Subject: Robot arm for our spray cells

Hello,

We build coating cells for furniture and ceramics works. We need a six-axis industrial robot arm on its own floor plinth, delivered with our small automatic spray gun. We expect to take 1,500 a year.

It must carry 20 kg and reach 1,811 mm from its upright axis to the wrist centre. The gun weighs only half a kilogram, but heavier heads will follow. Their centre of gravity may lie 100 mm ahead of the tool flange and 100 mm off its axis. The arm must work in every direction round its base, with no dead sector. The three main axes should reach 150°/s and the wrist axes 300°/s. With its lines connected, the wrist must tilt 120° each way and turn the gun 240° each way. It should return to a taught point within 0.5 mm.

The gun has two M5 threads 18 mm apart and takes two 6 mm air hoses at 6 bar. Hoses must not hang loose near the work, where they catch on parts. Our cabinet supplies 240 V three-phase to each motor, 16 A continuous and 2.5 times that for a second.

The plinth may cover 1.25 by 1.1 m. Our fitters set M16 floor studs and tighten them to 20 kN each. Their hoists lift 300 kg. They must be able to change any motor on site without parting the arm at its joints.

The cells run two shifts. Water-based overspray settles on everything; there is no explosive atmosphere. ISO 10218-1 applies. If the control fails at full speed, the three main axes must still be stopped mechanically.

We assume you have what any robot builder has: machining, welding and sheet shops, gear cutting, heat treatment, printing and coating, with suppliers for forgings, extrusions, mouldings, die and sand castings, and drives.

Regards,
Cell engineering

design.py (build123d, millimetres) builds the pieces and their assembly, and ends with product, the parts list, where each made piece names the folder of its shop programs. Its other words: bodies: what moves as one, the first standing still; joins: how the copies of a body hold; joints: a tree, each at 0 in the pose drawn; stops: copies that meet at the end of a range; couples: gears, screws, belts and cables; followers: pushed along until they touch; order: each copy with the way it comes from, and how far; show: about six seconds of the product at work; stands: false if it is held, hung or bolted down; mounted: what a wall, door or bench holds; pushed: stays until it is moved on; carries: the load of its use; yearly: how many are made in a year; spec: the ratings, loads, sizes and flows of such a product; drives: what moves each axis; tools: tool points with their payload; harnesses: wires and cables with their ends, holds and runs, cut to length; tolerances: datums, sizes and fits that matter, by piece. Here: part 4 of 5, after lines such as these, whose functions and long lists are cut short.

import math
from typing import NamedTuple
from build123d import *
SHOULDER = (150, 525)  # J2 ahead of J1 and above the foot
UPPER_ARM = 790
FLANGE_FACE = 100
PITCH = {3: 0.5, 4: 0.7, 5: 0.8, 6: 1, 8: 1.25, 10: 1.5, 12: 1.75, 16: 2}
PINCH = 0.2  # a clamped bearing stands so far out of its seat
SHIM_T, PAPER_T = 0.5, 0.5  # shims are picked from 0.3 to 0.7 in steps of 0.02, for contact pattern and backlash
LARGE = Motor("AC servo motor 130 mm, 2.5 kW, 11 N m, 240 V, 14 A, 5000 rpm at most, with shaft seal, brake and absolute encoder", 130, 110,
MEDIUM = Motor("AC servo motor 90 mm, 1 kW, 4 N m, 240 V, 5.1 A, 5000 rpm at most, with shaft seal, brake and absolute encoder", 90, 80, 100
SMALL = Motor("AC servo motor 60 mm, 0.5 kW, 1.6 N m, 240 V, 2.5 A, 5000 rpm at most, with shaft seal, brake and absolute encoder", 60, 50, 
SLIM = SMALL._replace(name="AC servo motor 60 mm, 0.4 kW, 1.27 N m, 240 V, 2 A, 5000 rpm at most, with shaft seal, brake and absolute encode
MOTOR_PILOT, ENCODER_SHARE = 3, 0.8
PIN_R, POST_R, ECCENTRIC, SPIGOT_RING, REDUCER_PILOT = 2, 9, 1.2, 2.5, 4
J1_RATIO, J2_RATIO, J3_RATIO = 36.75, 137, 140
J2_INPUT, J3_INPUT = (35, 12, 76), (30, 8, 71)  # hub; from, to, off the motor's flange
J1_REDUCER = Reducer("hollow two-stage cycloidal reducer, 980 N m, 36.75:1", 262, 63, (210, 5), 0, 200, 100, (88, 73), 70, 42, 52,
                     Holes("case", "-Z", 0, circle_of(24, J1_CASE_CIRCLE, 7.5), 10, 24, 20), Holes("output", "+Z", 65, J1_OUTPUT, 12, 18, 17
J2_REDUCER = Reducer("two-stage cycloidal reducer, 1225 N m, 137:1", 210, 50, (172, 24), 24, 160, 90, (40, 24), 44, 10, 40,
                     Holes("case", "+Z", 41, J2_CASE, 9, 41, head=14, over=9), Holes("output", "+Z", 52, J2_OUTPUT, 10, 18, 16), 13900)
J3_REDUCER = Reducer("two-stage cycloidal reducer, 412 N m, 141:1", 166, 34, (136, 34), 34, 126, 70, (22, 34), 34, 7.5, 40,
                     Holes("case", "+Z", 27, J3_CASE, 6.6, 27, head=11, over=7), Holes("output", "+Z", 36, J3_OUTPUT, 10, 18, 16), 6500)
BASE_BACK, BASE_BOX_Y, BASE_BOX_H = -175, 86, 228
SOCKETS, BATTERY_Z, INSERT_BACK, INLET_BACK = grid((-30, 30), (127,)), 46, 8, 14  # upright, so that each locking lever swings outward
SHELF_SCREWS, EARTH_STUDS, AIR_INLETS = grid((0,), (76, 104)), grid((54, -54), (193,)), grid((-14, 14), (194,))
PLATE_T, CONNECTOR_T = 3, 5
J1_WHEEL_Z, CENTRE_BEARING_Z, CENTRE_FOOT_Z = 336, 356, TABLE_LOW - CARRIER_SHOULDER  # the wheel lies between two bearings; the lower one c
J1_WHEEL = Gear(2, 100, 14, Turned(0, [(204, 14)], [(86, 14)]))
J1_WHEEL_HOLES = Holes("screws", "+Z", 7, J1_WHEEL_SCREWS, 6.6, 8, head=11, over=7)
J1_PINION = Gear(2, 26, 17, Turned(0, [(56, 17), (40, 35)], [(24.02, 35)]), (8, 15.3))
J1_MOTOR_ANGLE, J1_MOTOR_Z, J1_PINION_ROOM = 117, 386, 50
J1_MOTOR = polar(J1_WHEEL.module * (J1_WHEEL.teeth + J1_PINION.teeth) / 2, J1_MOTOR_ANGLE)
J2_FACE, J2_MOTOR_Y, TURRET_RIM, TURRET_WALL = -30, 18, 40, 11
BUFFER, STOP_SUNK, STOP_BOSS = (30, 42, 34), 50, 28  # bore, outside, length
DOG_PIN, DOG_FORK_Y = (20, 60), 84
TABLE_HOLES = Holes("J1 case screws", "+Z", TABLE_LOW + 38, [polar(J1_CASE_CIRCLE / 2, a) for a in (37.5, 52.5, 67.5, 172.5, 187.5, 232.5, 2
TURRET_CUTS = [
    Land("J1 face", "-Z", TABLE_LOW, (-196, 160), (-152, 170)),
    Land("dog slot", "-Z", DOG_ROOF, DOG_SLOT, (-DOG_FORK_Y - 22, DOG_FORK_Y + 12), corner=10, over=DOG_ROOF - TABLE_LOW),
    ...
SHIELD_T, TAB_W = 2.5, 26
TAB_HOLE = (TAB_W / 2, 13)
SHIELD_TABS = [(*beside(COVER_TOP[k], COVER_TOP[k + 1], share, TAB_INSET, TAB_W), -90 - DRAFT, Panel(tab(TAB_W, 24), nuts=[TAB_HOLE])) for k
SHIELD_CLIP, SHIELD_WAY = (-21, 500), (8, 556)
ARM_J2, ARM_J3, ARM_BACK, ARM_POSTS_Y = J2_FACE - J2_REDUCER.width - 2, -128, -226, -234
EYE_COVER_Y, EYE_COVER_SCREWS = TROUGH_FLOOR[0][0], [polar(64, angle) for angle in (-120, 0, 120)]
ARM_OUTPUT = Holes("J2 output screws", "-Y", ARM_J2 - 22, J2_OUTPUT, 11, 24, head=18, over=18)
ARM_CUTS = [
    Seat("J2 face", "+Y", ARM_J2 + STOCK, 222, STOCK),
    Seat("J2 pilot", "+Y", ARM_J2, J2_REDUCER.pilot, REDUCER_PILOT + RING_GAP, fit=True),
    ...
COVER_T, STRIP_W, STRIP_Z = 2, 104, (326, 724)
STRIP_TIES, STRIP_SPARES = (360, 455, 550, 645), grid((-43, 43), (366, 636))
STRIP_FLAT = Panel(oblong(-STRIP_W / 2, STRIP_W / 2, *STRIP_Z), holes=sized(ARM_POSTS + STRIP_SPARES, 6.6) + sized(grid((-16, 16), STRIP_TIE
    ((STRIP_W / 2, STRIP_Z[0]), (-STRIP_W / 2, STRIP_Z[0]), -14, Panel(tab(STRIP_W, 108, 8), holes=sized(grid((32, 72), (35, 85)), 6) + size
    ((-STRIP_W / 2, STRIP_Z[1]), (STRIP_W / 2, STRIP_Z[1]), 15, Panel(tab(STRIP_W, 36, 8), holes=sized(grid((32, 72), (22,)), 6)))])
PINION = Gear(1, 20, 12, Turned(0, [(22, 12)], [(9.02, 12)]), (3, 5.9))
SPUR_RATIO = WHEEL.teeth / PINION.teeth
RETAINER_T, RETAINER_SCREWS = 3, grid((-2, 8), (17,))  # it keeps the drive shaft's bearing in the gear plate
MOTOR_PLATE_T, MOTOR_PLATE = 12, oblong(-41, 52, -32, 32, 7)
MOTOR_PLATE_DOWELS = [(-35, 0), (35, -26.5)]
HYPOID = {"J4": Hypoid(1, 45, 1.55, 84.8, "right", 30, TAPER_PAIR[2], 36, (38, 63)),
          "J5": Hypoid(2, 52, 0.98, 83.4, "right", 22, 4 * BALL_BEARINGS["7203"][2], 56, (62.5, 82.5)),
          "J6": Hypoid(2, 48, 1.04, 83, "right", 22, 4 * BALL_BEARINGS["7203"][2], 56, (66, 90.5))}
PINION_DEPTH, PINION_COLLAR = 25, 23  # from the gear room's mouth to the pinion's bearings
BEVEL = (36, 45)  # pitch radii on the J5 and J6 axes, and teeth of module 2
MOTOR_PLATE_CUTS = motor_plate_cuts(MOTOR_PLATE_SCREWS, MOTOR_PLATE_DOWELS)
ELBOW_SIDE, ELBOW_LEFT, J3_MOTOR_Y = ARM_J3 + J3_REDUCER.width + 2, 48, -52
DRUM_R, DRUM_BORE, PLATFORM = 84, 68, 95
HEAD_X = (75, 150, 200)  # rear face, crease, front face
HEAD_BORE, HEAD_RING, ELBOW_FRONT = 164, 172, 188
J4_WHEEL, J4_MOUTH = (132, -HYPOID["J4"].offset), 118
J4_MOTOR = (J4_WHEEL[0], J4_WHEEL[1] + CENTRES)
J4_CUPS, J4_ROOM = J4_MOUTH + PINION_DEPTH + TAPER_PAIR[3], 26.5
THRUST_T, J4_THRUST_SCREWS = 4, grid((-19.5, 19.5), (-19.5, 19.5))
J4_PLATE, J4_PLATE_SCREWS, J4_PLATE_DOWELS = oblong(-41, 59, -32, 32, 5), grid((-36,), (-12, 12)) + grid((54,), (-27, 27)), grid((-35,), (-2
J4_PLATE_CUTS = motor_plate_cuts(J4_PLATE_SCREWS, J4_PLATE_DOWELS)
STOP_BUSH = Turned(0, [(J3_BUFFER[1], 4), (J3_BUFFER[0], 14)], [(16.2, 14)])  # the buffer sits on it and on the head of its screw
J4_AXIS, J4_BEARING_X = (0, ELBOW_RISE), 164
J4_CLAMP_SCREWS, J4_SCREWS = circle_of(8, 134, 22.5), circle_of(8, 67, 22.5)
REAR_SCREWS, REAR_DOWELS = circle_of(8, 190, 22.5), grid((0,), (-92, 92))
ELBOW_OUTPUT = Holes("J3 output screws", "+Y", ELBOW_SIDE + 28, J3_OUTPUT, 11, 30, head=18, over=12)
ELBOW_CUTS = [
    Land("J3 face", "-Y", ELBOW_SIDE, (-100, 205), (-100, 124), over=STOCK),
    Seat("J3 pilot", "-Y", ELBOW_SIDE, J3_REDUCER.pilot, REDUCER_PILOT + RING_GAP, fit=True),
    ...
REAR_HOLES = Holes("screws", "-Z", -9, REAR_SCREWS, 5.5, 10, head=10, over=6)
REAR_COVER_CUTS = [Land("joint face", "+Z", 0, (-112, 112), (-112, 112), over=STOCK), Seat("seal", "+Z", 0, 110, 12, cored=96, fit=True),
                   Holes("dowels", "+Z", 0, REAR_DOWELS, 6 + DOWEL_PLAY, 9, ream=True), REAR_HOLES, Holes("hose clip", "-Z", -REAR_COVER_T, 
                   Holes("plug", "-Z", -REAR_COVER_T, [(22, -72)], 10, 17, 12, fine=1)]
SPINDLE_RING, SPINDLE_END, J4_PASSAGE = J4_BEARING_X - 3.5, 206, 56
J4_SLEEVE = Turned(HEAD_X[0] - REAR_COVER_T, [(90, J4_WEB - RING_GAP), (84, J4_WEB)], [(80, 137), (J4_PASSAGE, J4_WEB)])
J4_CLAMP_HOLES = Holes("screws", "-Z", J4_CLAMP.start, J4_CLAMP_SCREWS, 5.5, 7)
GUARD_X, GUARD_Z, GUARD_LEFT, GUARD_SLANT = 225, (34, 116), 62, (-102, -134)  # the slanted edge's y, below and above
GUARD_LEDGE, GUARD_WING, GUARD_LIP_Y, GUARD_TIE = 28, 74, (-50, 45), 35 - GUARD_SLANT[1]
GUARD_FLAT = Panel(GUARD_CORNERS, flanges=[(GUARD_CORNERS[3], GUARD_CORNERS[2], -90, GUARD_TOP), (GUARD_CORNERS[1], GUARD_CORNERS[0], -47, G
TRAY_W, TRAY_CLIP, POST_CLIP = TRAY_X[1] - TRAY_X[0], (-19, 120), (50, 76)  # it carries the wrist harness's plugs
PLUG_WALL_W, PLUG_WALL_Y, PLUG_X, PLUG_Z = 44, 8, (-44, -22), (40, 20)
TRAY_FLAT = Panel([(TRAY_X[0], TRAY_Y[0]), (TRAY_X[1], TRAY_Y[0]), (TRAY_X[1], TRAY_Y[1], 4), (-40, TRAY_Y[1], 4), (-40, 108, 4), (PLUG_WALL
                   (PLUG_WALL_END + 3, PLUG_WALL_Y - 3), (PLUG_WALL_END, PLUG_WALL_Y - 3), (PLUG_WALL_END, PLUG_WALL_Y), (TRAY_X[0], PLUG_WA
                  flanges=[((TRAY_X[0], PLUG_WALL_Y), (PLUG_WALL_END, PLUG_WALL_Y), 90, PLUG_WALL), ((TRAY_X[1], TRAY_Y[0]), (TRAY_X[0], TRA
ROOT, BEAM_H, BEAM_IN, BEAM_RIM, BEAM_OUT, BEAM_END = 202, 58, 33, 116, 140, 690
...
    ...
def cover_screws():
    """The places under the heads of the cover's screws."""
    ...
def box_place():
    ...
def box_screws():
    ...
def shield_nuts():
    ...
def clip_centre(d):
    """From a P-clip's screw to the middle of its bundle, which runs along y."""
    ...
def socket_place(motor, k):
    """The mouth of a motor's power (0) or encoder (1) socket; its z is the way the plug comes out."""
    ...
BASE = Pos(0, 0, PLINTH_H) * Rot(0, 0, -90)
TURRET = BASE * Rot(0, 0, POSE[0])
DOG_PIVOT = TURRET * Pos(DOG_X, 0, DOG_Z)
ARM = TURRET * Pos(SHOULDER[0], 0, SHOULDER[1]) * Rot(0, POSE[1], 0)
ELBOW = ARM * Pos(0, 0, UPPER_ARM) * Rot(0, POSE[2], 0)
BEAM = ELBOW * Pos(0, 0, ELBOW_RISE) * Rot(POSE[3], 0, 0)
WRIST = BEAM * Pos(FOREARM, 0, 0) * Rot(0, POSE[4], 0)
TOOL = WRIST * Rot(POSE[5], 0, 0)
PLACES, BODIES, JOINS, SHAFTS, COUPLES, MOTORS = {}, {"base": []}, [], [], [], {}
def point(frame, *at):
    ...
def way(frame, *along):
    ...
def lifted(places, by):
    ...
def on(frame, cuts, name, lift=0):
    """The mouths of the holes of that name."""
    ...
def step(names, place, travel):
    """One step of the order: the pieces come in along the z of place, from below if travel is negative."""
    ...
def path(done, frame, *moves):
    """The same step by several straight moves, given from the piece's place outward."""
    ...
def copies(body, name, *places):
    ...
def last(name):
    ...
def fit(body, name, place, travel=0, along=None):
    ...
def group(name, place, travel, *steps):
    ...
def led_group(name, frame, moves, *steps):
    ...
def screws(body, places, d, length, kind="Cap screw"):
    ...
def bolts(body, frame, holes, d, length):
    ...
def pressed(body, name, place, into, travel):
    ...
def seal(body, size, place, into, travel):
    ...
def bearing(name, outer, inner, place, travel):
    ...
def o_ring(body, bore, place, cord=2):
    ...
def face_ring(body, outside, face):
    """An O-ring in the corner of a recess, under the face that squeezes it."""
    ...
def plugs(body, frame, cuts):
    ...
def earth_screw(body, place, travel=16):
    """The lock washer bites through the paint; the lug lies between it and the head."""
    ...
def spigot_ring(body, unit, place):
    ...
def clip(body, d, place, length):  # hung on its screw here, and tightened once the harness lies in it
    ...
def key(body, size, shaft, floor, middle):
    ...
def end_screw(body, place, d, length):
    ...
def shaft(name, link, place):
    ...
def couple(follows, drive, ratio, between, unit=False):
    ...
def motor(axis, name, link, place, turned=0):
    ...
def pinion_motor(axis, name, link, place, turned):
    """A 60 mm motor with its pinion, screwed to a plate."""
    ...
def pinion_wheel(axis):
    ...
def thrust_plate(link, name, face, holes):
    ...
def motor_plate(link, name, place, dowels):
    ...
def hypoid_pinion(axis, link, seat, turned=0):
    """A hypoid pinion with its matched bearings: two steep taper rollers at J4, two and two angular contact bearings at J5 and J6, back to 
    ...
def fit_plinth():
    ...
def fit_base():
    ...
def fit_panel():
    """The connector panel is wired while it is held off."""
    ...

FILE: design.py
def fit_turret():
    centre = shaft("J1 centre gear", "turret", TURRET)
    wheel, place = TURRET * Pos(0, 0, J1_WHEEL_Z), J1_MOTOR_PLACE
    turned = -90 - J1_MOTOR_ANGLE
    pinion = place * Rot(0, 0, turned) * spot("-Z", LARGE.shaft[1] + J1_PINION.blank.outside[-1][1])
    steps = [*group("centre gear", centre, 120, fit("J1 centre gear", "J1 reducer input", centre), bearing("Bearing 6818", "base", "J1 centre gear", centre * Pos(0, 0, CENTRE_FOOT_Z), -45)),
             fit("J1 centre gear", "J1 wheel", wheel, 60), bolts("J1 centre gear", wheel, J1_WHEEL_HOLES, 6, 16),
             bearing("Bearing 6816", "turret", "J1 centre gear", TURRET * Pos(0, 0, CENTRE_BEARING_Z), 40),
             *group("turret", TURRET, 110, fit("turret", "Turret", TURRET), seal("turret", (70, 90), TURRET * spot("-Z", 378), "Turret-1", 70),
                    *plugs("turret", TURRET, TURRET_CUTS), fit("turret", "Plug", on(TURRET, TURRET_CUTS, "J2 plug", 2.5)[0], 60),
                    fit("J1 dog", "J1 dog", DOG_PIVOT, -50), pressed("turret", "J1 dog pin", on(TURRET, TURRET_CUTS, "dog pin", -DOG_PIN[1])[0], "Turret-1", DOG_PIN[1] + 10),
                    screws("turret", on(TURRET, TURRET_CUTS, "transport screws"), 8, 12)),
             bolts("turret", TURRET, TABLE_HOLES, 10, 55), face_ring("turret", LARGE.pilot, place * spot("-Z", MOTOR_PILOT)),
             *group("J1 motor", place, -80, motor("J1", "Main motor", "turret", place, turned), fit("J1 rotor", "J1 pinion", pinion, -45), *end_screw("J1 rotor", pinion * spot("-Z", 0), 6, 16)),
             screws("turret", on(TURRET, TURRET_CUTS, "J1 motor screws", LARGE.flange), 8, 25)]
    JOINS.extend([f"Bearing {size} inner ring-1", "J1 reducer input-1", "press"] for size in ("6818", "6816"))  # k5; the outer rings slide into carrier and turret
    couple("J1 centre gear", "J1", -J1_RATIO, ["J1 reducer input-1", "J1 reducer gearing-1"], True)
    couple("J1 rotor", "J1 centre gear", J1_WHEEL.teeth / J1_PINION.teeth, ["J1 pinion-1", "J1 wheel-1"])
    return steps


def fit_shoulder():
    face, place = TURRET * spot("-Y", J2_FACE, SHOULDER), J2_MOTOR_PLACE
    output = ARM * spot("-Y", J2_FACE)
    unit = copies("turret", "J2 reducer case", face) + copies("arm", "J2 reducer carrier", output) + copies("arm", "J2 reducer gearing", output)
    couple("J2 rotor", "J2", -J2_RATIO, ["J2 reducer input-1", "J2 reducer gearing-1"], True)
    return [seal("turret", (35, 52), TURRET * spot("-Y", 3.5, SHOULDER), "Turret-1", 50),
            *group("J2 reducer", face, 60, {"put": unit}, spigot_ring("turret", J2_REDUCER, face)), bolts("turret", face, J2_REDUCER.case_holes, 8, 55),
            *group("J2 motor", place, -120, motor("J2", "Main motor", "turret", place), fit("J2 rotor", "J2 reducer input", place, 50),
                   screws("J2 rotor", lifted([place], J2_INPUT[2]), 6, 40)),
            screws("turret", on(TURRET, TURRET_CUTS, "J2 motor screws", LARGE.flange), 8, 25),
            *[done for seat in on(TURRET, TURRET_CUTS, "J2 stop pins")
              for done in (pressed("turret", "Stop pin", seat, "Turret-1", 60), fit("turret", "J2 buffer", seat, 40), *end_screw("turret", seat * Pos(0, 0, BUFFER[2]), 10, 16))],
            *group("upper arm", face, 90, fit("arm", "Upper arm", ARM), face_ring("arm", J2_REDUCER.pilot, ARM * spot("+Y", ARM_J2 - REDUCER_PILOT)),
                   *plugs("arm", ARM, ARM_CUTS), *earth_screw("arm", on(ARM, ARM_CUTS, "earth screw")[0])),
            bolts("arm", ARM, ARM_OUTPUT, 10, 35),
            fit("arm", "Eye cover", ARM * spot("-Y", EYE_COVER_Y), 60), screws("arm", on(ARM, ARM_CUTS, "eye cover screws", COVER_T), 6, 10)]


def fit_elbow():
    face, output, place = ARM * spot("+Y", ARM_J3, (0, UPPER_ARM)), ELBOW * spot("+Y", ARM_J3), J3_MOTOR_PLACE
    unit = copies("arm", "J3 reducer case", face) + copies("elbow", "J3 reducer carrier", output) + copies("elbow", "J3 reducer gearing", output)
    stop = on(ELBOW, ELBOW_CUTS, "J3 stop")[0]
    couple("J3 rotor", "J3", -J3_RATIO, ["J3 reducer input-1", "J3 reducer gearing-1"], True)
    return [*group("J3 reducer", face, 60, {"put": unit}, spigot_ring("arm", J3_REDUCER, face)), bolts("arm", face, J3_REDUCER.case_holes, 6, 40),
            *group("elbow", face, 30, fit("elbow", "Elbow housing", ELBOW), seal("elbow", (30, 47), ELBOW * spot("-Y", ELBOW_SIDE + 13), "Elbow housing-1", 20),
                    face_ring("elbow", J3_REDUCER.pilot, ELBOW * spot("-Y", ELBOW_SIDE + REDUCER_PILOT)), screws("elbow", on(ELBOW, ELBOW_CUTS, "drum screws"), 6, 8),
                    fit("elbow", "Stop bush", stop, 10), screws("elbow", lifted([stop], STOP_BUSH.outside[-1][1]), 16, 30),
                    pressed("elbow", "J3 buffer", stop * Pos(0, 0, STOP_BUSH.outside[0][1]), "Stop bush-1", 35)),
            bolts("elbow", ELBOW, ELBOW_OUTPUT, 10, 40),
            *group("J3 motor", place, -190, motor("J3", "Elbow motor", "elbow", place), fit("J3 rotor", "J3 reducer input", place, 40),
                   screws("J3 rotor", lifted([place], J3_INPUT[2]), 5, 50)),
            screws("elbow", on(ELBOW, ELBOW_CUTS, "J3 motor screws", MEDIUM.flange), 6, 20)]

def fit_roll():
    head, roll = ELBOW * spot("+X", 0, J4_AXIS), BEAM * spot("+X", 0)
    cover, plate = head * Pos(0, 0, HEAD_X[0]), J4_MOTOR_PLACE * Rot(0, 0, -90)
    pinion = hypoid_pinion("J4", "elbow", ELBOW * spot("+Z", J4_MOUTH + PINION_DEPTH, J4_WHEEL))
    wheel = thrust_plate("elbow", "J4 thrust plate", ELBOW * spot("+Z", J4_CUPS, J4_WHEEL), J4_THRUST_SCREWS) + pinion_wheel("J4")
    steps = [seal("elbow", (90, 110), head * spot("-Z", HEAD_X[2] - 0.5), "Elbow housing-1", -20),
             bearing("J4 bearing", "elbow", "forearm", head * Pos(0, 0, J4_BEARING_X), -120),
             fit("elbow", "J4 clamp ring", head, -100), bolts("elbow", head, J4_CLAMP_HOLES, 5, 16),
             *group("J4 spindle", roll, 55, fit("forearm", "J4 spindle", roll), o_ring("forearm", 77, roll * Pos(0, 0, SPINDLE_RING))),
             fit("forearm", "J4 shim", roll * Pos(0, 0, J4_BEARING_X - SHIM_T), -100), fit("forearm", "J4 ring gear", roll, -100),
             *group("J4 sleeve", roll, -90, fit("forearm", "J4 sleeve", roll), face_ring("forearm", 88, roll * Pos(0, 0, J4_SLEEVE.outside[-1][1]))),
             fit("forearm", "Forearm", BEAM, 20, roll), screws("forearm", [roll * spot("-Z", J4_SLEEVE.inside[0][1], at) for at in J4_SCREWS], 6, 80),
             fit("forearm", "J4 liner", roll, -185), *pinion, *[path(done, ELBOW, (0, 0, -55), (0, 140, 0)) for done in wheel],
             *led_group("J4 drive", ELBOW, [(0, 0, -27), (0, 130, 0)], *motor_plate("elbow", "J4 motor plate", plate, J4_PLATE_DOWELS), *pinion_motor("J4", "Roll motor", "elbow", J4_MOTOR_PLACE, -90),
                        fit("elbow", "J4 gasket", plate * Pos(0, 0, MOTOR_PLATE_T), 30)),
             *[path(screws("elbow", on(plate, J4_PLATE_CUTS, "plate screws")[k:k + 2], 4, 20), ELBOW, (0, 0, -26), out) for k, out in ((0, (0, 60, 0)), (2, (120, 0, 0)))],
             *[pressed("elbow", "Dowel 6x14", cover * Pos(*at, -7), "Elbow housing-1", -15) for at in REAR_DOWELS],
             face_ring("elbow", HEAD_RING, head * spot("-Z", HEAD_X[0])),
             *group("rear cover", cover, -30, fit("elbow", "Rear cover", cover), seal("elbow", (90, 110), cover * Pos(0, 0, -12), "Rear cover-1", 20)),
             bolts("elbow", cover, REAR_HOLES, 5, 20), *plugs("elbow", ELBOW, ELBOW_CUTS), *plugs("elbow", cover, REAR_COVER_CUTS)]
    JOINS.append(["J4 liner-1", "J4 spindle-1", "snap"])
    couple("J4 pinion", "J4", HYPOID["J4"].ratio, ["J4 hypoid pinion-1", "J4 ring gear-1"], True)
    couple("J4 rotor", "J4 pinion", -SPUR_RATIO, [last("Spur pinion"), last("Pinion wheel")])
    return steps


def fit_drive_shaft():
    line = shaft("J5 shaft", "forearm", J5_LINE)
    face, pinion = line * Pos(0, 0, PLATE_END), line * Pos(0, 0, PLATE_END + 6)
    JOINS.append(["Bearing 6901 inner ring-1", "Drive shaft-1", "press"])
    bay_clip = clip("forearm", 14, BEAM * spot("-X", BAY_RIB_X[0], BAY_CLIP) * Rot(0, 0, 90), 10)
    return [pressed("forearm", "Cable seal", BEAM * spots(CABLE_HOLE)[0], "Forearm-1", 90), *[path(done, BEAM, (-20, 0, 0), (0, 110, 0)) for done in bay_clip],
            *[pressed("forearm", "Dowel 6x28", BEAM * spot("+X", BEAM_END - 7, at), "Forearm-1", 15) for at in DOWELS],
            *group("gear plate", line, 130, fit("forearm", "Gear plate", BEAM), seal("forearm", (14, 22), line * Pos(0, 0, BEAM_END + 1.5), "Gear plate-1", 20),
                   fit("J5 shaft", "Drive shaft", line, -40), bearing("Bearing 6901", "forearm", "J5 shaft", face * Pos(0, 0, -6), 30),
                   fit("forearm", "Bearing retainer", face, 25), screws("forearm", on(BEAM, GEAR_PLATE_CUTS, "retainer screws", RETAINER_T), 3, 8),
                   key("J5 shaft", SHAFT_KEY, line, *SHAFT_KEY_AT), fit("J5 shaft", "Spur pinion", pinion, 20), *end_screw("J5 shaft", pinion * Pos(0, 0, PINION.width), 3, 8)),
            fit("forearm", "Nose gasket", BEAM * spot("+X", PLATE_END), 30)]


def fit_wrist_motors():
    """Both motors go in through the cover's opening, with the wrist's gears in place, and are changed the same way."""
    case, line, out = GEARBOX_PLACE, J5_LINE * Pos(0, 0, J5_MOTOR_X), (0, 110, 0)
    j6_ring, j6_motor, j6_put, j6_screws = pinion_motor("J6", "Wrist motor", "forearm", J6_MOTOR_PLACE, J6_MOTOR_ANGLE + 180)
    couple("J6 rotor", "J6 pinion", -SPUR_RATIO, [last("Spur pinion"), last("Pinion wheel")])
    drive = led_group("J5 drive", BEAM, [out], fit("forearm", "J5 gear case", case), seal("forearm", GEARBOX_SEAL, line * spot("-Z", GEARBOX_END), "J5 gear case-1", 45),
                      *[pressed("forearm", "Dowel 6x14", place, "J5 gear case-1", 15) for place in on(case, GEARBOX_CUTS, "foot dowels", -8)],
                      *group("wheel shaft", line, -60, fit("J5 shaft", "Wheel shaft", line), key("J5 shaft", SHAFT_KEY, line, *WHEEL_KEY_AT),
                             fit("J5 shaft", "Spur wheel", line * Pos(0, 0, WHEEL_SHAFT.outside[1][1]), 50), bearing("Bearing 6000", "forearm", "J5 shaft", line * Pos(0, 0, GEARBOX_ROOM), 35),
                             bearing("Bearing 6800", "forearm", "J5 shaft", line * Pos(0, 0, PLATE_BEARING), -10)),
                      fit("forearm", "J5 gasket", case * Pos(0, 0, MOTOR_PLATE_T), -15),
                      *group("J5 motor plate", case, -20, *motor_plate("forearm", "Motor plate", case, MOTOR_PLATE_DOWELS)), screws("forearm", on(case, MOTOR_PLATE_CUTS, "plate screws"), 4, 20),
                      *pinion_motor("J5", "Wrist motor", "forearm", J5_MOTOR_PLACE, 90), *plugs("forearm", case, GEARBOX_CUTS))
    couple("J5 rotor", "J5 shaft", -SPUR_RATIO, [last("Spur pinion"), last("Spur wheel")])
    hubs = [J5_LINE * Pos(0, 0, COUPLING_X + start) for start in HUB_STARTS]
    rear, front = [[fit("J5 shaft", "Coupling shell", hub, 70, hub * spot("+X", 0)), bolts("J5 shaft", hub, SHELL_HOLES, 3, 10)] for hub in hubs]
    JOINS.extend([f"Bearing {size} inner ring-1", "Wheel shaft-1", "press"] for size in ("6000", "6800"))  # k5; the outer rings slide into case and plate
    JOINS.extend(["Coupling-1", name, "clamp"] for name in ("Wheel shaft-1", "Drive shaft-1"))
    return [path(j6_ring, BEAM, (-30, 0, 0), out), j6_motor, path(j6_put, BEAM, (-55, 0, 0), out), path(j6_screws, BEAM, (-135, 0, 0), out),
            path(fit("J5 shaft", "Coupling", hubs[0]), BEAM, (-12, 0, 0), out), *front, *drive, bolts("forearm", case, GEARBOX_HOLES, 5, 70), *rear]


def fit_nose():
    axis, tilt, forward = BEAM * spot("+Y", 0, J5_AXIS[0]), WRIST * spot("+Y", 0), BEAM * spot("+X", 0)
    floors = [BEAM * spot("+X", NOSE_FLOOR, at) for at in NOSE_WHEELS]
    idler = shaft("J6 idler", "wrist", tilt)
    steps = group("nose", forward, 40, fit("forearm", "Beam nose", BEAM),
                  seal("forearm", (70, 85), axis * Pos(0, 0, NOSE_IN), "Beam nose-1", 80), bearing("J5 bearing", "forearm", "wrist", axis * Pos(0, 0, J5_BEARING_Y), 75),
                  fit("forearm", "J5 clamp ring", axis, 60), bolts("forearm", axis, J5_CLAMP_HOLES, 4, 12),
                  *group("J5 hub", tilt, -75, fit("wrist", "J5 hub", tilt), bearing("Taper bearing", "wrist", "J6 idler", tilt * spot("-Z", J5_HUB.inside[0][1]), 20),
                         fit("J6 idler", "Idler spacer", idler, 30), bearing("Taper bearing", "wrist", "J6 idler", tilt * spot("+Z", J5_HUB.inside[1][1]), 20),
                         fit("J6 idler", "Idler shim", idler * Pos(0, 0, J5_HUB.start - SHIM_T), -10), fit("J6 idler", "Idler bevel", idler, -80)),
                  fit("wrist", "J5 shim", tilt * Pos(0, 0, J5_CLAMP.start), 60), fit("wrist", "J5 ring gear", tilt, 60), bolts("wrist", tilt, J5_GEAR_HOLES, 5, 16),
                  *[fit("forearm", "Stack shim", floor * Pos(0, 0, HYPOID["J5"].bearings), -85) for floor in floors],
                  *hypoid_pinion("J5", "forearm", floors[0], 90), *hypoid_pinion("J6", "forearm", floors[1], J6_MOTOR_ANGLE - 90),
                  *thrust_plate("forearm", "Nose thrust plate", forward * Pos(0, 0, NOSE_FLOOR), NOSE_THRUST_SCREWS), *pinion_wheel("J5"), *pinion_wheel("J6"),
                  fit("J6 idler", "Idler shim", idler * Pos(0, 0, J5_HUB.outside[-1][1]), 60), fit("J6 idler", "J6 ring gear", idler, 60), *end_screw("J6 idler", idler * Pos(0, 0, IDLER_END), IDLER_HOLE.d, 20),
                  fit("forearm", "Lid gasket", axis * Pos(0, 0, NOSE_LID_Y), 15), fit("forearm", "Nose lid", axis * Pos(0, 0, NOSE_LID_Y + GASKET_FITTED), 15),
                  screws("forearm", on(BEAM, NOSE_CUTS, "lid screws", GASKET_FITTED + NOSE_LID_T), 4, 12, "Button screw"), *plugs("forearm", BEAM, NOSE_CUTS))
    couple("J5 pinion", "J5", HYPOID["J5"].ratio, ["J5 hypoid pinion-1", "J5 ring gear-1"], True)
    couple("J5 shaft", "J5 pinion", -SPUR_RATIO, [last("Spur pinion"), "Pinion wheel-2"])
    couple("J6 idler", "J6", -BEVEL[1] / BEVEL[0], ["Idler bevel-1", "Flange bevel-1"], True)
    couple("J6 pinion", "J6 idler", HYPOID["J6"].ratio, ["J6 hypoid pinion-1", "J6 ring gear-1"], True)
    return [*steps, bolts("forearm", BEAM, NOSE_HOLES, 6, 35), screws("forearm", [BEAM * spot("-X", BULKHEAD, at) for at in OUTER_SCREWS], 6, 40)]


def fit_wrist():
    ahead, spin = WRIST * spot("+X", 0), TOOL * spot("+X", 0)
    steps = group("wrist", WRIST * spot("-Y", 0), 40, fit("wrist", "Wrist housing", WRIST), seal("wrist", (55, 65), ahead * Pos(0, 0, WRIST_SEAL), "Wrist housing-1", 60),
                  *group("flange", ahead, 60, fit("flange", "Tool flange", spin), bearing("J6 bearing", "wrist", "flange", ahead * Pos(0, 0, WRIST_FRONT - 13), -25),
                         fit("flange", "J6 shim", spin * Pos(0, 0, WRIST_FRONT - 13 - SHIM_T), -15),
                         *group("flange bevel", spin, -15, fit("flange", "Flange bevel", spin), o_ring("flange", 69, spin * Pos(0, 0, BEVEL_RING))), bolts("flange", spin, FLANGE_HOLES, 4, 45)),
                  o_ring("wrist", 100, ahead * Pos(0, 0, WRIST_FRONT - (PINCH + CAP_RING[1]) / 2), CAP_RING[2]), face_ring("wrist", HUB_RING, WRIST * spot("+Y", J5_HUB.start)),
                  *group("J6 cap", ahead, 35, fit("wrist", "J6 cap", ahead), seal("wrist", (80, 100), ahead * spot("-Z", 85.5), "J6 cap-1", -15)), bolts("wrist", ahead, J6_CAP_HOLES, 4, 16),
                  fit("flange", "Liner", spin, -60))
    JOINS.append(["Liner-1", "Flange bevel-1", "snap"])
    return [*steps, bolts("wrist", WRIST, WRIST_HOLES, 6, 12)]


def fit_gun():
    bracket = TOOL * spot("+X", FLANGE_FACE)
    gun = (copies("flange", "Gun body", TOOL) + copies("flange", "Gun nozzle", *on(TOOL, GUN_HOLES, "nozzle"))
           + copies("flange", "Gun cup", TOOL * spot("-X", GUN_SHELF, CUP_AT)) + copies("flange", "Gun regulator", TOOL))
    return [*[pressed("flange", "Dowel 3x8", bracket * Pos(*at, -4.5), "Tool flange-1", 10) for at in TOOL_DOWELS],
            fit("flange", "Gun bracket", bracket, 20), screws("flange", [bracket * Pos(*at, BRACKET_T) for at in TOOL_SCREWS[1::2]], 4, 10),
            *group("gun", bracket, 80, {"put": gun}, step(copies("flange", "Air fitting", *on(TOOL, GUN_HOLES, "ports")), bracket, -40)),
            screws("flange", on(TOOL, GUN_HOLES, "bracket screws", BRACKET_T), 5, 12)]


def fit_clips():
    shield, tray = TURRET * shield_place(), ELBOW * spot("+Z", PLATFORM)
    tray_clips = [tray * Pos(*TRAY_CLIP), tray * leg_place(TRAY_FLAT.flanges[1], SHIELD_T) * Pos(*POST_CLIP)]
    nuts = [shield * spot("-Z", 0, at) for at in shield_nuts()] + [shield * leg_place(flange, SHIELD_T) * spot("-Z", 0, TAB_HOLE) for flange in SHIELD_TABS]
    return [*group("shield", TURRET, 300, fit("turret", "Shield", shield), *[pressed("turret", "Clinch nut", place, "Shield-1", 8) for place in nuts],
                   fit("turret", "Grommet", shield * Pos(*SHIELD_WAY), 10)),
            screws("turret", on(TURRET, TURRET_CUTS, "shield screws", SHIELD_T), 5, 10, "Button screw"),
            screws("turret", on(TURRET, TURRET_CUTS, "shield foot", SHIELD_T), 5, 10, "Button screw"),
            *clip("turret", 30, shield * Pos(*SHIELD_CLIP, SHIELD_T) * Rot(0, 0, 180), 8), *clip("turret", 30, on(TURRET, TURRET_CUTS, "harness clip")[0], 10),
            *clip("elbow", 30, on(ELBOW, ELBOW_CUTS, "harness clip")[0] * Rot(0, 0, 90), 10),
            *group("cable tray", tray, 25, fit("elbow", "Cable tray", tray), *[pressed("elbow", "Clinch nut", place * spot("-Z", 0), "Cable tray-1", 8) for place in tray_clips]),
            screws("elbow", on(ELBOW, ELBOW_CUTS, "tray screws", SHIELD_T), 5, 10, "Button screw"), *[done for place in lifted(tray_clips, SHIELD_T) for done in clip("elbow", 14, place, 8)],
            *clip("elbow", 14, on(PLACES["Rear cover"][0], REAR_COVER_CUTS, "hose clip")[0] * Rot(0, 0, 90), 10),
            *[path(done, BEAM, (0, 0, -20), (80, 0, 0)) for done in clip("forearm", 14, on(BEAM, FOREARM_CUTS, "roof clip")[0] * Rot(0, 0, -90), 8)],
            *clip("forearm", 11, on(GEARBOX_PLACE, GEARBOX_CUTS, "harness clip")[0] * Rot(0, 0, 180), 10)]


def fit_covers():
    left, posts = TURRET * spot("+Y", 0), on(ARM, ARM_CUTS, "harness cover screws", COVER_T)
    JOINS.extend([["Cover seal-1", "Forearm cover-1", "glue"], ["Hose tie-1", "Forearm-1", "tie"]])
    return [fit("turret", "Cable box", TURRET * box_place(), 300, TURRET), screws("turret", [TURRET * place for place in box_screws()], 5, 8, "Button screw"),
            fit("turret", "Motor cover", TURRET, 200, left), *[screws("turret", [TURRET * place], 5, 10, "Button screw") for place in cover_screws()],
            fit("turret", "Eye bolt", on(TURRET, TURRET_CUTS, "front eye bolt")[0] * Rot(0, 0, 90), 25), fit("turret", "Eye bolt", on(TURRET, TURRET_CUTS, "rear eye bolt")[0] * Rot(0, 0, 90), 25),
            fit("arm", "Harness cover", ARM * spot("-Y", ARM_POSTS_Y), 60), step(copies("arm", "Washer M6", *posts), posts[0], 8), screws("arm", lifted(posts, 1.6), 6, 12),
            fit("elbow", "Motor guard", ELBOW * spot("+X", GUARD_X), 120), screws("elbow", on(ELBOW, ELBOW_CUTS, "guard screws", PLATE_T), 5, 12, "Button screw"),
            screws("elbow", on(ELBOW, ELBOW_CUTS, "guard lip screws", PLATE_T), 5, 12, "Button screw"),
            fit("forearm", "Cover gasket", BEAM * spot("+Y", BEAM_RIM), 40),
            *group("forearm cover", BEAM * spot("+Y", 0), 40, fit("forearm", "Forearm cover", BEAM), fit("forearm", "Cover seal", BEAM * spot("+X", LID_END), 10)), bolts("forearm", BEAM, LID_HOLES, 4, 16),
            fit("forearm", "Hose tie", BEAM) | {"in_place": "tied"}]


J1_MOTOR_PLACE = TURRET * spot("-Z", J1_MOTOR_Z, J1_MOTOR) * Rot(0, 0, -90)
J2_MOTOR_PLACE = TURRET * spot("-Y", J2_MOTOR_Y, SHOULDER) * Rot(0, 0, 90)
J3_MOTOR_PLACE = ELBOW * spot("-Y", J3_MOTOR_Y)
J4_MOTOR_PLACE = ELBOW * spot("+Z", J4_MOUTH - PAPER_T - MOTOR_PLATE_T, J4_MOTOR)
J5_MOTOR_PLACE = BEAM * spot("+X", J5_MOTOR_X, J5_MOTOR)
GEARBOX_PLACE, J5_LINE = J5_MOTOR_PLACE * Rot(0, 0, 90), BEAM * spot("+X", 0, DRIVE_SHAFT_AT)
J6_MOTOR_PLACE = BEAM * spot("+X", BEAM_END, J6_MOTOR)
ORDER = [done for stage in (fit_plinth, fit_base, fit_turret, fit_shoulder, fit_elbow, fit_roll, fit_drive_shaft, fit_nose, fit_wrist_motors, fit_wrist, fit_gun, fit_clips, fit_panel, fit_covers) for done in stage()]


# The cabinet feeds the two sockets in the base; it holds their fuses, and its stop circuit cuts the amplifier and the brake supply on two channels.
#   Power socket:  six amplifier outputs, 240 V three-phase, 14 A to J1 and J2, 5.1 A to J3, 2.5 A to J4, 2 A to J5 and J6, and 2.5 times that for a second;
#                  six brake outputs, 90 V, 0.3 A each.
#   Earth:         it comes in on the power socket's leading contact, and goes by a welded splice to base, connector plate, upper arm and each motor.
#   Signal socket: 5 V, 0.2 A, and one serial pair to each absolute encoder.
#   Battery box:   6 V to all six encoders, by two splices inside the base.
#   Screens:       each goes through every plug on a pin of its own, and by a third splice to its stud on the connector plate.
#   Air inlets:    6 bar, for atomising and for the gun's trigger.
# Twist at full travel, on the stretch that lies along the axis, in degrees a metre each way:
#   J1: 410 on 450 mm. The motors' leads pass it as loose fine-stranded cores, which bear 800 or more; the encoder cables bear 436.
#   J4: 330 on 605 mm. The motor cables bear 334.
# Single cores stay inside base and turret. All that leaves them is PUR-jacketed torsion cable.

MOTOR_WIRES = {"J1": (4, 14, 0.34), "J2": (4, 14, 0.34), "J3": (1, 5.1, 1), "J4": (0.34, 2.5, 0.34), "J5": (0.34, 2, 0.34), "J6": (0.34, 2, 0.34)}  # mm2, amps, mm2 to the brake
PHASES = (("U", "brown"), ("V", "black"), ("W", "grey"), ("PE", "green-yellow"), ("BK+", "red"), ("BK-", "blue"))
# The contacts for these six leads. In a round plug the earth has the leading contact, which is bonded to the shell; in an M23 that is the third place.
LINK_PLUGS = ("M12 power 6", "M12 8")
PINS = {"M23 6": (1, 2, 6, "PE", 4, 5), "M17 6": (1, 2, 3, "PE", 4, 5), "M12 power 6": (1, 2, 3, "PE", 4, 5), "Micro-Fit 2x3": (1, 2, 3, 4, 5, 6)}
ENCODER_CORES = (("SD", "white", 0.02), ("SD*", "green", 0.02), ("5V", "red", 0.2), ("0V", "black", 0.2), ("6V", "yellow", 0.001), ("0VB", "grey", 0.001), ("SCREEN", "clear", 0))
SPLICES = {"6V": -30, "0VB": -20, "SCREEN": -40}


def motor_leads(axis):
    """Net, mm2, colour and amps of each."""
    size, amps, brake = MOTOR_WIRES[axis]
    return [(net if net == "PE" else f"{axis} {net}", brake if k > 3 else size, colour, (amps, 0, 0.3)[(k > 2) + (k > 3)]) for k, (net, colour) in enumerate(PHASES)]


def lead_numbers(axis):
    first = len(PHASES) * list(MOTOR_WIRES).index(axis) + 1
    return range(first, first + len(PHASES))


def motor_wires(axis, target, pins):
    return [[net, "PE.1" if net == "PE" else f"power.{number}", f"{target}.{pin}", f"{size} mm2 flex 600 V {colour}", amps]
            for (net, size, colour, amps), number, pin in zip(motor_leads(axis), lead_numbers(axis), pins)]


def motor_cable(axis, source, numbers, target, plug):
    cores = [[net, str(number), str(pin), colour, amps] for (net, _, colour, amps), number, pin in zip(motor_leads(axis), numbers, PINS[plug])]
    return {"kind": f"6x{MOTOR_WIRES[axis][0]} robot cable", "from": source, "to": target, "cores": cores}


def encoder_cable(axis, source, first, target):
    return {"kind": "3x2x0.2 screened robot cable", "d": 4.6, "from": source, "to": target,
            "cores": [[net if k > 3 else f"{axis} {net}", str(first + k), str(k + 1), colour, amps] for k, (net, colour, amps) in enumerate(ENCODER_CORES)]}


def encoder_tails(cable, first):
    """Where an encoder cable's jacket ends in the base, its cores go on to the signal socket and to the splices."""
    return [[net, f"jackets.{pin}", f"{net}.1" if net in SPLICES else f"signal.{first + k}", f"0.2 mm2 flex {colour}", amps] for k, (net, pin, _, colour, amps) in enumerate(cable["cores"])]


def motor_plugs(axis, unit, place):
    stator = MOTORS[axis][0]
    return {f"{axis} {role}": {"on": stator.replace("stator", part), "by": unit.plugs[k], "at": point(mouth, 0, 0, 0), "out": way(mouth, 0, 0, 1), "row": way(mouth, 1, 0, 0), "keyed": f"marked {axis}"}
            for k, (role, part) in enumerate((("motor", "brake"), ("encoder", "encoder"))) for mouth in [place * socket_place(unit, k)]}


def held(d, number):
    centre = PLACES[f"P-clip {d}"][number - 1] * clip_centre(d)
    return {"by": f"P-clip {d}-{number}", "at": point(centre, 0, 0, 0), "along": way(centre, 0, 1, 0)}


def branch(frame, at, along):
    return {"at": point(frame, *at), "along": way(frame, *along)}


def tied(place, d=23):  # the cover hangs on these ties from here until its screws go in
    return {"tie": "Harness cover-1", **branch(PLACES["Harness cover"][0] * place, (0, 0, -d / 2), (0, 1, 0))}


def led(frame, *points):
    return [point(frame, *at) for at in points]


def inline_plugs(side):
    """The sealed plug pairs in the wall of the elbow's tray: the main harness's halves (1) or the wrist harness's (-1)."""
    face, other = PLUG_WALL_Y + (3 + side) * SHIELD_T / 2, "Wrist" if side > 0 else "Main"
    return {f"{axis} {role} link": {"on": "Cable tray-1", "by": plug, "at": point(ELBOW, x, face, PLATFORM + z), "out": way(ELBOW, 0, side, 0), "keyed": f"marked {axis}",
                                    "mates": f"{other}.{axis} {role} link"}
            for axis, x in zip(("J5", "J6"), PLUG_X) for role, plug, z in zip(("motor", "encoder"), LINK_PLUGS, PLUG_Z)}


PLATE_FACE = BASE_BACK - CONNECTOR_T
LINKED = {axis: " link" * (axis in ("J5", "J6")) for axis in MOTOR_WIRES}
JACKETED = {"J3": MEDIUM.plugs[0], "J4": SMALL.plugs[0], "J5": LINK_PLUGS[0], "J6": LINK_PLUGS[0]}
ENCODER_CABLES = [encoder_cable(axis, "jackets", len(ENCODER_CORES) * k + 1, f"{axis} encoder{link}") for k, (axis, link) in enumerate(LINKED.items())]
MAIN_HARNESS = {
    "name": "Main", "after": "P-clip 11-1",

    "ends": {
        **{name: {"on": f"Socket housing-{k + 1}", "drawn": f"Socket insert-{k + 1}", "by": "heavy-duty 40", "at": point(BASE, PLATE_FACE + INSERT_BACK, *SOCKETS[k]), "out": way(BASE, 1, 0, 0),
                  "amps": 16, "keyed": "coding pins", "fitted_in_place": True} for k, name in enumerate(("signal", "power"))},
        "jackets": {"by": "strip", **branch(BASE, (-126, -4, 125), (0, 0, 1))},
        **{net: {"by": "splice", **branch(BASE, (-112, y, 175), (-1, 0, 0))} for net, y in SPLICES.items()},
        "PE": {"by": "splice", **branch(BASE, (-100, 30, 135), (-1, -0.3, -0.8))},
        "motor jackets": {"by": "strip", "body": "turret", **branch(TURRET, (-74, 4, 520), (0, 0, -1))},
        "battery": {"on": "Battery box-1", "by": "solder", "at": point(BASE, PLATE_FACE, 0, BATTERY_Z), "out": way(BASE, 1, 0, 0), "row": way(BASE, 0, 1, 0), "pitch": 8},
        **{name: {"on": f"Earth lock washer-{k + 2}", "by": "ring M5", "at": point(BASE, BASE_BACK + 1, *EARTH_STUDS[k]), "out": [0, 0, -1], "row": way(BASE, 1, 0, 0)}
           for k, name in enumerate(("earth", "screen earth"))},
        "base earth": {"on": "Earth lock washer-4", "by": "ring M5", "at": point(PLACES["Earth lock washer"][3], 0, 0, 1), "out": [0, 0, 1], "row": way(BASE, -1, 0, 0)},
        "arm earth": {"on": "Earth lock washer-1", "by": "ring M5", "at": point(PLACES["Earth lock washer"][0], 0, 0, 1), "out": way(ARM, 0, 0, -1), "row": way(ARM, 0, -1, 0)},
        **{f"air {k + 1}": {"on": f"Air inlet-{k + 1}", "by": "fitting", "at": point(BASE, PLATE_FACE + INLET_BACK, *at), "out": way(BASE, 1, 0, 0)} for k, at in enumerate(AIR_INLETS)},
        **{f"gun {k + 1}": {"on": f"Air fitting-{k + 1}", "by": "fitting", "at": point(TOOL, GUN_X[0] - FITTING_H, *at), "out": way(TOOL, -1, 0, 0)} for k, at in enumerate(GUN_PORTS)},
        **motor_plugs("J1", LARGE, J1_MOTOR_PLACE), **motor_plugs("J2", LARGE, J2_MOTOR_PLACE), **motor_plugs("J3", MEDIUM, J3_MOTOR_PLACE), **motor_plugs("J4", SMALL, J4_MOTOR_PLACE),
        **inline_plugs(1),
    },
    "holds": {
        "shelf": held(30, 4), "shield": held(30, 1), "table": held(30, 2), "elbow": held(30, 3), "head": held(14, 4), "tray": held(14, 2),
        "tails": branch(BASE, (-124, -12, 152), (0, -1, 1)), "earths": branch(BASE, (-144, 24, 119), (1, -0.6, -0.8)),
        "flange": branch(TOOL, (FLANGE_FACE + 15, 0, 0), (1, 0, 0)), "motors": branch(TURRET, (42, 105, 560), (0, 1, 0)), "elbow motors": branch(ELBOW, (160, 105, 125), (-1, 0.6, -0.6)),
        "arm foot": tied(leg_place(STRIP_FLAT.flanges[0], COVER_T) * Pos(STRIP_W / 2, 85), 31), **{f"arm {k + 1}": tied(Pos(0, z)) for k, z in enumerate(STRIP_TIES)},
        "guard": {"tie": "Motor guard-1", "after": "Motor guard-1", **branch(PLACES["Motor guard"][0] * leg_place(GUARD_FLAT.flanges[0], PLATE_T), (GUARD_TIE, 14, 13.5), (1, 0, 0))},
        "arm head": tied(leg_place(STRIP_FLAT.flanges[1], COVER_T) * Pos(STRIP_W / 2, 22), 31),
    },
    "runs": [
        ["power", 31, "earths", 58, "shelf"], ["air 1", 150, "shelf"], ["air 2", 150, "shelf"], ["jackets", 54, "shelf"], ["jackets", 30, "tails"], ["tails", 68, "signal"], *[["tails", 44, net] for net in SPLICES],
        ["battery", 150, *led(BASE, (-150, -35, 70), (-135, -30, 115)), "tails"], ["screen earth", 90, *led(BASE, (-150, -50, 160)), "tails"],
        ["earths", 50, "PE"], ["earth", 80, *led(BASE, (-160, 46, 150)), "earths"], ["base earth", 160, *led(BASE, (-145, 52, 78), (-105, 48, 75), (-112, 30, 102)), "earths"],
        {"via": ["shelf", 625, *led(BASE, (-112, 0, 30), (-65, 0, 16), (-12, 0, 34), (8, 0, 90), (0, 0, 250), (0, 5, 380)), "shield"], "cover": "braid"},
        {"via": ["shield", 145, *led(TURRET, (8, 42, 556)), "motors"], "cover": "braid"},
        {"via": ["motors", 120, *led(TURRET, (50, 170, 535)), "J1 motor"], "cover": "sleeve"}, ["motors", 106, *led(TURRET, (35, 160, 568)), "J1 encoder"],
        {"via": ["motors", 95, *led(TURRET, (45, 145, 592)), "J2 motor"], "cover": "sleeve"}, ["motors", 145, *led(TURRET, (55, 185, 580)), "J2 encoder"],
        {"via": ["shield", 160, *led(TURRET, (-8, 15, 545), (-40, 8, 568)), "motor jackets", 185, *led(TURRET, (-66, 0, 440), (-60, -30, 400)), "table"], "cover": "braid"},
        {"via": ["table", 700, *led(TURRET, (-50, -160, 396), (20, -250, 400), (110, -288, 415), (170, -267, 483), (190, -227, 580), (200, -207, 686)), "arm foot"], "cover": "grey sleeve 30"},
        {"via": ["arm foot", 122, "arm 1", 96, "arm 2", 96, "arm 3", 96, "arm 4", 105, "arm head"], "cover": "braid"}, ["arm 2", 88, "arm earth"],
        {"via": ["arm head", 640, *led(ARM, (0, -258, 785), (15, -320, 788), (70, -365, 785), (150, -340, 795), (195, -262, 825), (225, -190, 855)), "elbow"], "cover": "grey sleeve 30"},
        {"via": ["elbow", 120, "guard", 95, "elbow motors"], "cover": "braid"},
        ["elbow motors", 145, *led(ELBOW, (90, 100, 105)), "J3 motor"], ["elbow motors", 160, *led(ELBOW, (80, 115, 100)), "J3 encoder"],
        ["elbow motors", 160, *led(ELBOW, (140, 120, 65), (170, 95, 27)), "J4 motor"], ["elbow motors", 198, *led(ELBOW, (130, 125, 55), (160, 90, 4)), "J4 encoder"],
        {"via": ["elbow motors", 268, *led(ELBOW, (80, 160, 112), (-5, 175, 108)), "tray"], "cover": "braid"}, *[["tray", 73 if "motor" in end else 69, end] for end in inline_plugs(1)],
        ["arm head", 490, *led(ARM, (-15, -222, 805), (-40, -200, 885)), *led(ELBOW, (-55, -160, 155), (20, -105, 182)), "head"],
        {"via": ["head", 1400, *led(ELBOW, (25, 45, 168), (-30, 70, 170), (-65, 45, 210), (-25, 14, 238), (60, 9, 244)),
                 *led(BEAM, (226, 8, -4), (380, 4, -22), (520, 8, -18), (TIE_X, *TIE_EYE[:2]), (700, 12, 54), (775, 8, 68), (835, 4, 40)), *led(WRIST, (25, 0, 0)), "flange"], "cover": "white spiral"},
        *[["flange", 78, f"gun {k}"] for k in (1, 2)],
    ],
    "wires": [*[wire for axis in ("J1", "J2") for wire in motor_wires(axis, f"{axis} motor", PINS[LARGE.plugs[0]])],
              *[wire for axis in JACKETED for wire in motor_wires(axis, "motor jackets", lead_numbers(axis))],
              *[["PE", "PE.1", end, f"{size} mm2 flex green-yellow"] for end, size in (("power.PE", 4), ("base earth.1", 4), ("earth.1", 4), ("arm earth.1", 1.5))],
              *[wire for k, cable in enumerate(ENCODER_CABLES) for wire in encoder_tails(cable, 4 * k + 1)],
              ["6V", "battery.1", "6V.1", "0.25 mm2 red", 0.006], ["0VB", "battery.2", "0VB.1", "0.25 mm2 black", 0.006], ["SCREEN", "SCREEN.1", "screen earth.1", "1.5 mm2 flex pink"]],
    "cables": [*[motor_cable(axis, "motor jackets", lead_numbers(axis), f"{axis} motor{LINKED[axis]}", plug) for axis, plug in JACKETED.items()], *ENCODER_CABLES,
               *[{"kind": "blue PU hose 6x4", "d": 6, "from": f"air {k}", "to": f"gun {k}"} for k in (1, 2)]],
}
WRIST_HARNESS = {
    "name": "Wrist", "after": "P-clip 11-1",
    "ends": {**inline_plugs(-1), **{name: end | {"fitted_in_place": True} for name, end in (motor_plugs("J5", SLIM, J5_MOTOR_PLACE) | motor_plugs("J6", SLIM, J6_MOTOR_PLACE)).items()}},
    "holds": {"post": held(14, 3), "roof": held(14, 5), "bay": held(14, 1), "case": held(11, 1), "seal": {"by": "Cable seal-1", **branch(PLACES["Cable seal"][0], (0, 0, 4), (0, 0, 1))}},
    "runs": [*[[end, 70 if "motor" in end else 90, "post"] for end in inline_plugs(-1)],
             {"via": ["post", 790, *led(ELBOW, (-45, -70, 212), (-62, -42, 238), (-32, -10, 250), (60, -9, 252)), *led(BEAM, (226, -8, 4), (400, -14, 16), (520, -18, 32)), "roof", 81, "seal"], "cover": "braid"},
             ["seal", 22, "bay", 103, *led(BEAM, (612, 90, 38), (592, 112, 34)), "case"],
             ["case", 172, *led(BEAM, (480, 112, 34), (425, 110, 38)), "J5 encoder"], ["case", 145, *led(BEAM, (490, 120, 29), (445, 118, 32)), "J5 motor"],
             ["bay", 92, *led(BEAM, (609, 90, 36), (590, 108, 23)), "J6 encoder"], ["bay", 86, *led(BEAM, (619, 90, 39), (614, 113, 26)), "J6 motor"]],
    "cables": [cable for axis in ("J5", "J6") for cable in (motor_cable(axis, f"{axis} motor link", PINS[LINK_PLUGS[0]], f"{axis} motor", SLIM.plugs[0]),
                                                            encoder_cable(axis, f"{axis} encoder link", 1, f"{axis} encoder"))],
}


# ---------------------------------------------------------------- pieces

YELLOW, GREY, BLUE, BLACK = "#f7d417 paint", "#4b4a46 paint", "#1c2c4c paint", "black paint"
STRONG_SHEET, TOUGH_STEEL = "structural steel S355", "alloy steel 42CrMo4"
STEEL, SHEET, ALLOY, GEAR_STEEL, PLATE = "mild steel S235", "steel DC01", "aluminium A356", "case-hardening steel 16MnCr5", "aluminium 6061-T6"
MADE = {
    "Plinth top": (STEEL, BLUE), "Plinth end": (STEEL, BLUE), "Plinth side": (STEEL, BLUE), "Plinth foot": (STEEL, BLUE),
    "Base": ("cast iron", GREY), "Connector plate": (STEEL, GREY), "Cable shelf": (SHEET, "zinc steel"), "Cable pipe": ("steel C45", "ground steel"),
    "J1 wheel": (TOUGH_STEEL, "ground steel"), "J1 pinion": (GEAR_STEEL, "ground steel"), "J1 dog": (STRONG_SHEET, YELLOW),
    "Turret": ("ductile iron", YELLOW), "Shield": (SHEET, YELLOW), "Cable box": (SHEET, YELLOW), "Motor cover": ("ABS V0", "#f7d417 plastic"),
    "Stop pin": (STRONG_SHEET, "blackened steel"), "Stop bush": ("steel C45", "blackened steel"), "Upper arm": ("ductile iron", YELLOW), "Eye cover": (SHEET, YELLOW), "Harness cover": (STRONG_SHEET, YELLOW),
    "Elbow housing": (ALLOY, YELLOW), "Rear cover": (ALLOY, BLACK), "Motor guard": (STRONG_SHEET, YELLOW), "Cable tray": (SHEET, BLACK),
    "J4 spindle": ("steel C45", "ground steel"), "J4 sleeve": ("steel C45", "ground steel"), "J4 clamp ring": ("steel C45", "steel"), "J4 liner": ("acetal (POM)", "black plastic"),
    "J4 motor plate": (PLATE, "aluminium"), "J4 thrust plate": (STRONG_SHEET, "steel"), "Nose thrust plate": (STRONG_SHEET, "steel"), "Pinion wheel": (GEAR_STEEL, "ground steel"),
    "J4 shim": ("spring steel", "steel"), "J5 shim": ("spring steel", "steel"), "J6 shim": ("spring steel", "steel"), "Idler spacer": ("steel C45", "steel"),
    "J4 gasket": ("card", "grey card"), "J5 gasket": ("card", "grey card"), "Nose gasket": ("card", "grey card"), "Cover gasket": ("rubber NBR", "black rubber"), "Cover seal": ("foam", "black rubber"),
    "Motor plate": (PLATE, "aluminium"), "Bearing retainer": (STRONG_SHEET, "steel"), "Spur pinion": (GEAR_STEEL, "ground steel"), "Spur wheel": (GEAR_STEEL, "ground steel"),
    "Forearm": (ALLOY, YELLOW), "Forearm cover": (ALLOY, YELLOW),
    "J5 gear case": (PLATE, "aluminium"), "Wheel shaft": (TOUGH_STEEL, "ground steel"), "Drive shaft": (TOUGH_STEEL, "blackened steel"), "Gear plate": (PLATE, YELLOW),
    "Beam nose": (ALLOY, YELLOW), "Nose lid": ("aluminium 5052-H32", YELLOW), "J5 hub": ("steel C45", "ground steel"), "J5 clamp ring": ("steel C45", "steel"),
    "Wrist housing": (ALLOY, YELLOW), "J6 cap": (PLATE, "black anodised aluminium"), "Tool flange": ("steel C45", "blackened steel"), "Liner": ("acetal (POM)", "white plastic"),
    "Pinion washer": (STRONG_SHEET, "steel"), "Idler washer": (STRONG_SHEET, "steel"), "Lid gasket": ("rubber NBR", "black rubber"), "Gun bracket": (STRONG_SHEET, BLACK),
    "J1 stop pin": (STRONG_SHEET, "blackened steel"),
}
STANDARD = {"Cap screw": "ISO4762", "Button screw": "ISO7380", "Washer": "ISO7089", "Dowel": "ISO2338", "O-ring": "ORING"}
MOTOR_KINDS = {"Main motor": LARGE, "Elbow motor": MEDIUM, "Roll motor": SMALL, "Wrist motor": SLIM}
REDUCERS = {"J1": J1_REDUCER, "J2": J2_REDUCER, "J3": J3_REDUCER}
LAPPED = "20MnCr5 at 60 HRC, lapped as a pair"  # a gear maker cuts the hypoid and bevel sets to the sizes drawn
GUN, BEVELS = "automatic spray gun with gravity cup and regulator, 4 bar", "spiral bevel reducer set {}:{}, module 2, spiral 35 degrees, left-hand pinion, {}".format(*BEVEL, LAPPED)
JAW_COUPLING = "backlash-free jaw coupling 25 x 30 with half-shell clamp hubs, bores 10, spider of 98 Shore A, 9 N m"
SOCKET_SET = "heavy-duty connector 16B inlet, male insert of 40 crimp pins to 4 mm2 and leading PE contact, 16 A 500 V, bulkhead housing"


def tapped(*cuts):
    return [{"male": False, "d": cut.d, "pitch": cut.pitch, "from": point(place, 0, 0, 0), "to": point(place, 0, 0, -cut.thread)} for cut in cuts if cut.thread for place in spots(cut)]


def stud(d, length, pitch=0, place=Location()):
    return [{"male": True, "d": d, "pitch": pitch or PITCH[d], "from": point(place, 0, 0, 0), "to": point(place, 0, 0, -length)}]


def bought(name, grams, finish="steel", material="steel", threads=()):
    return {"bought": name, "grams": round(grams, 1), "finish": finish, "material": material, **({"threads": threads} if threads else {})}
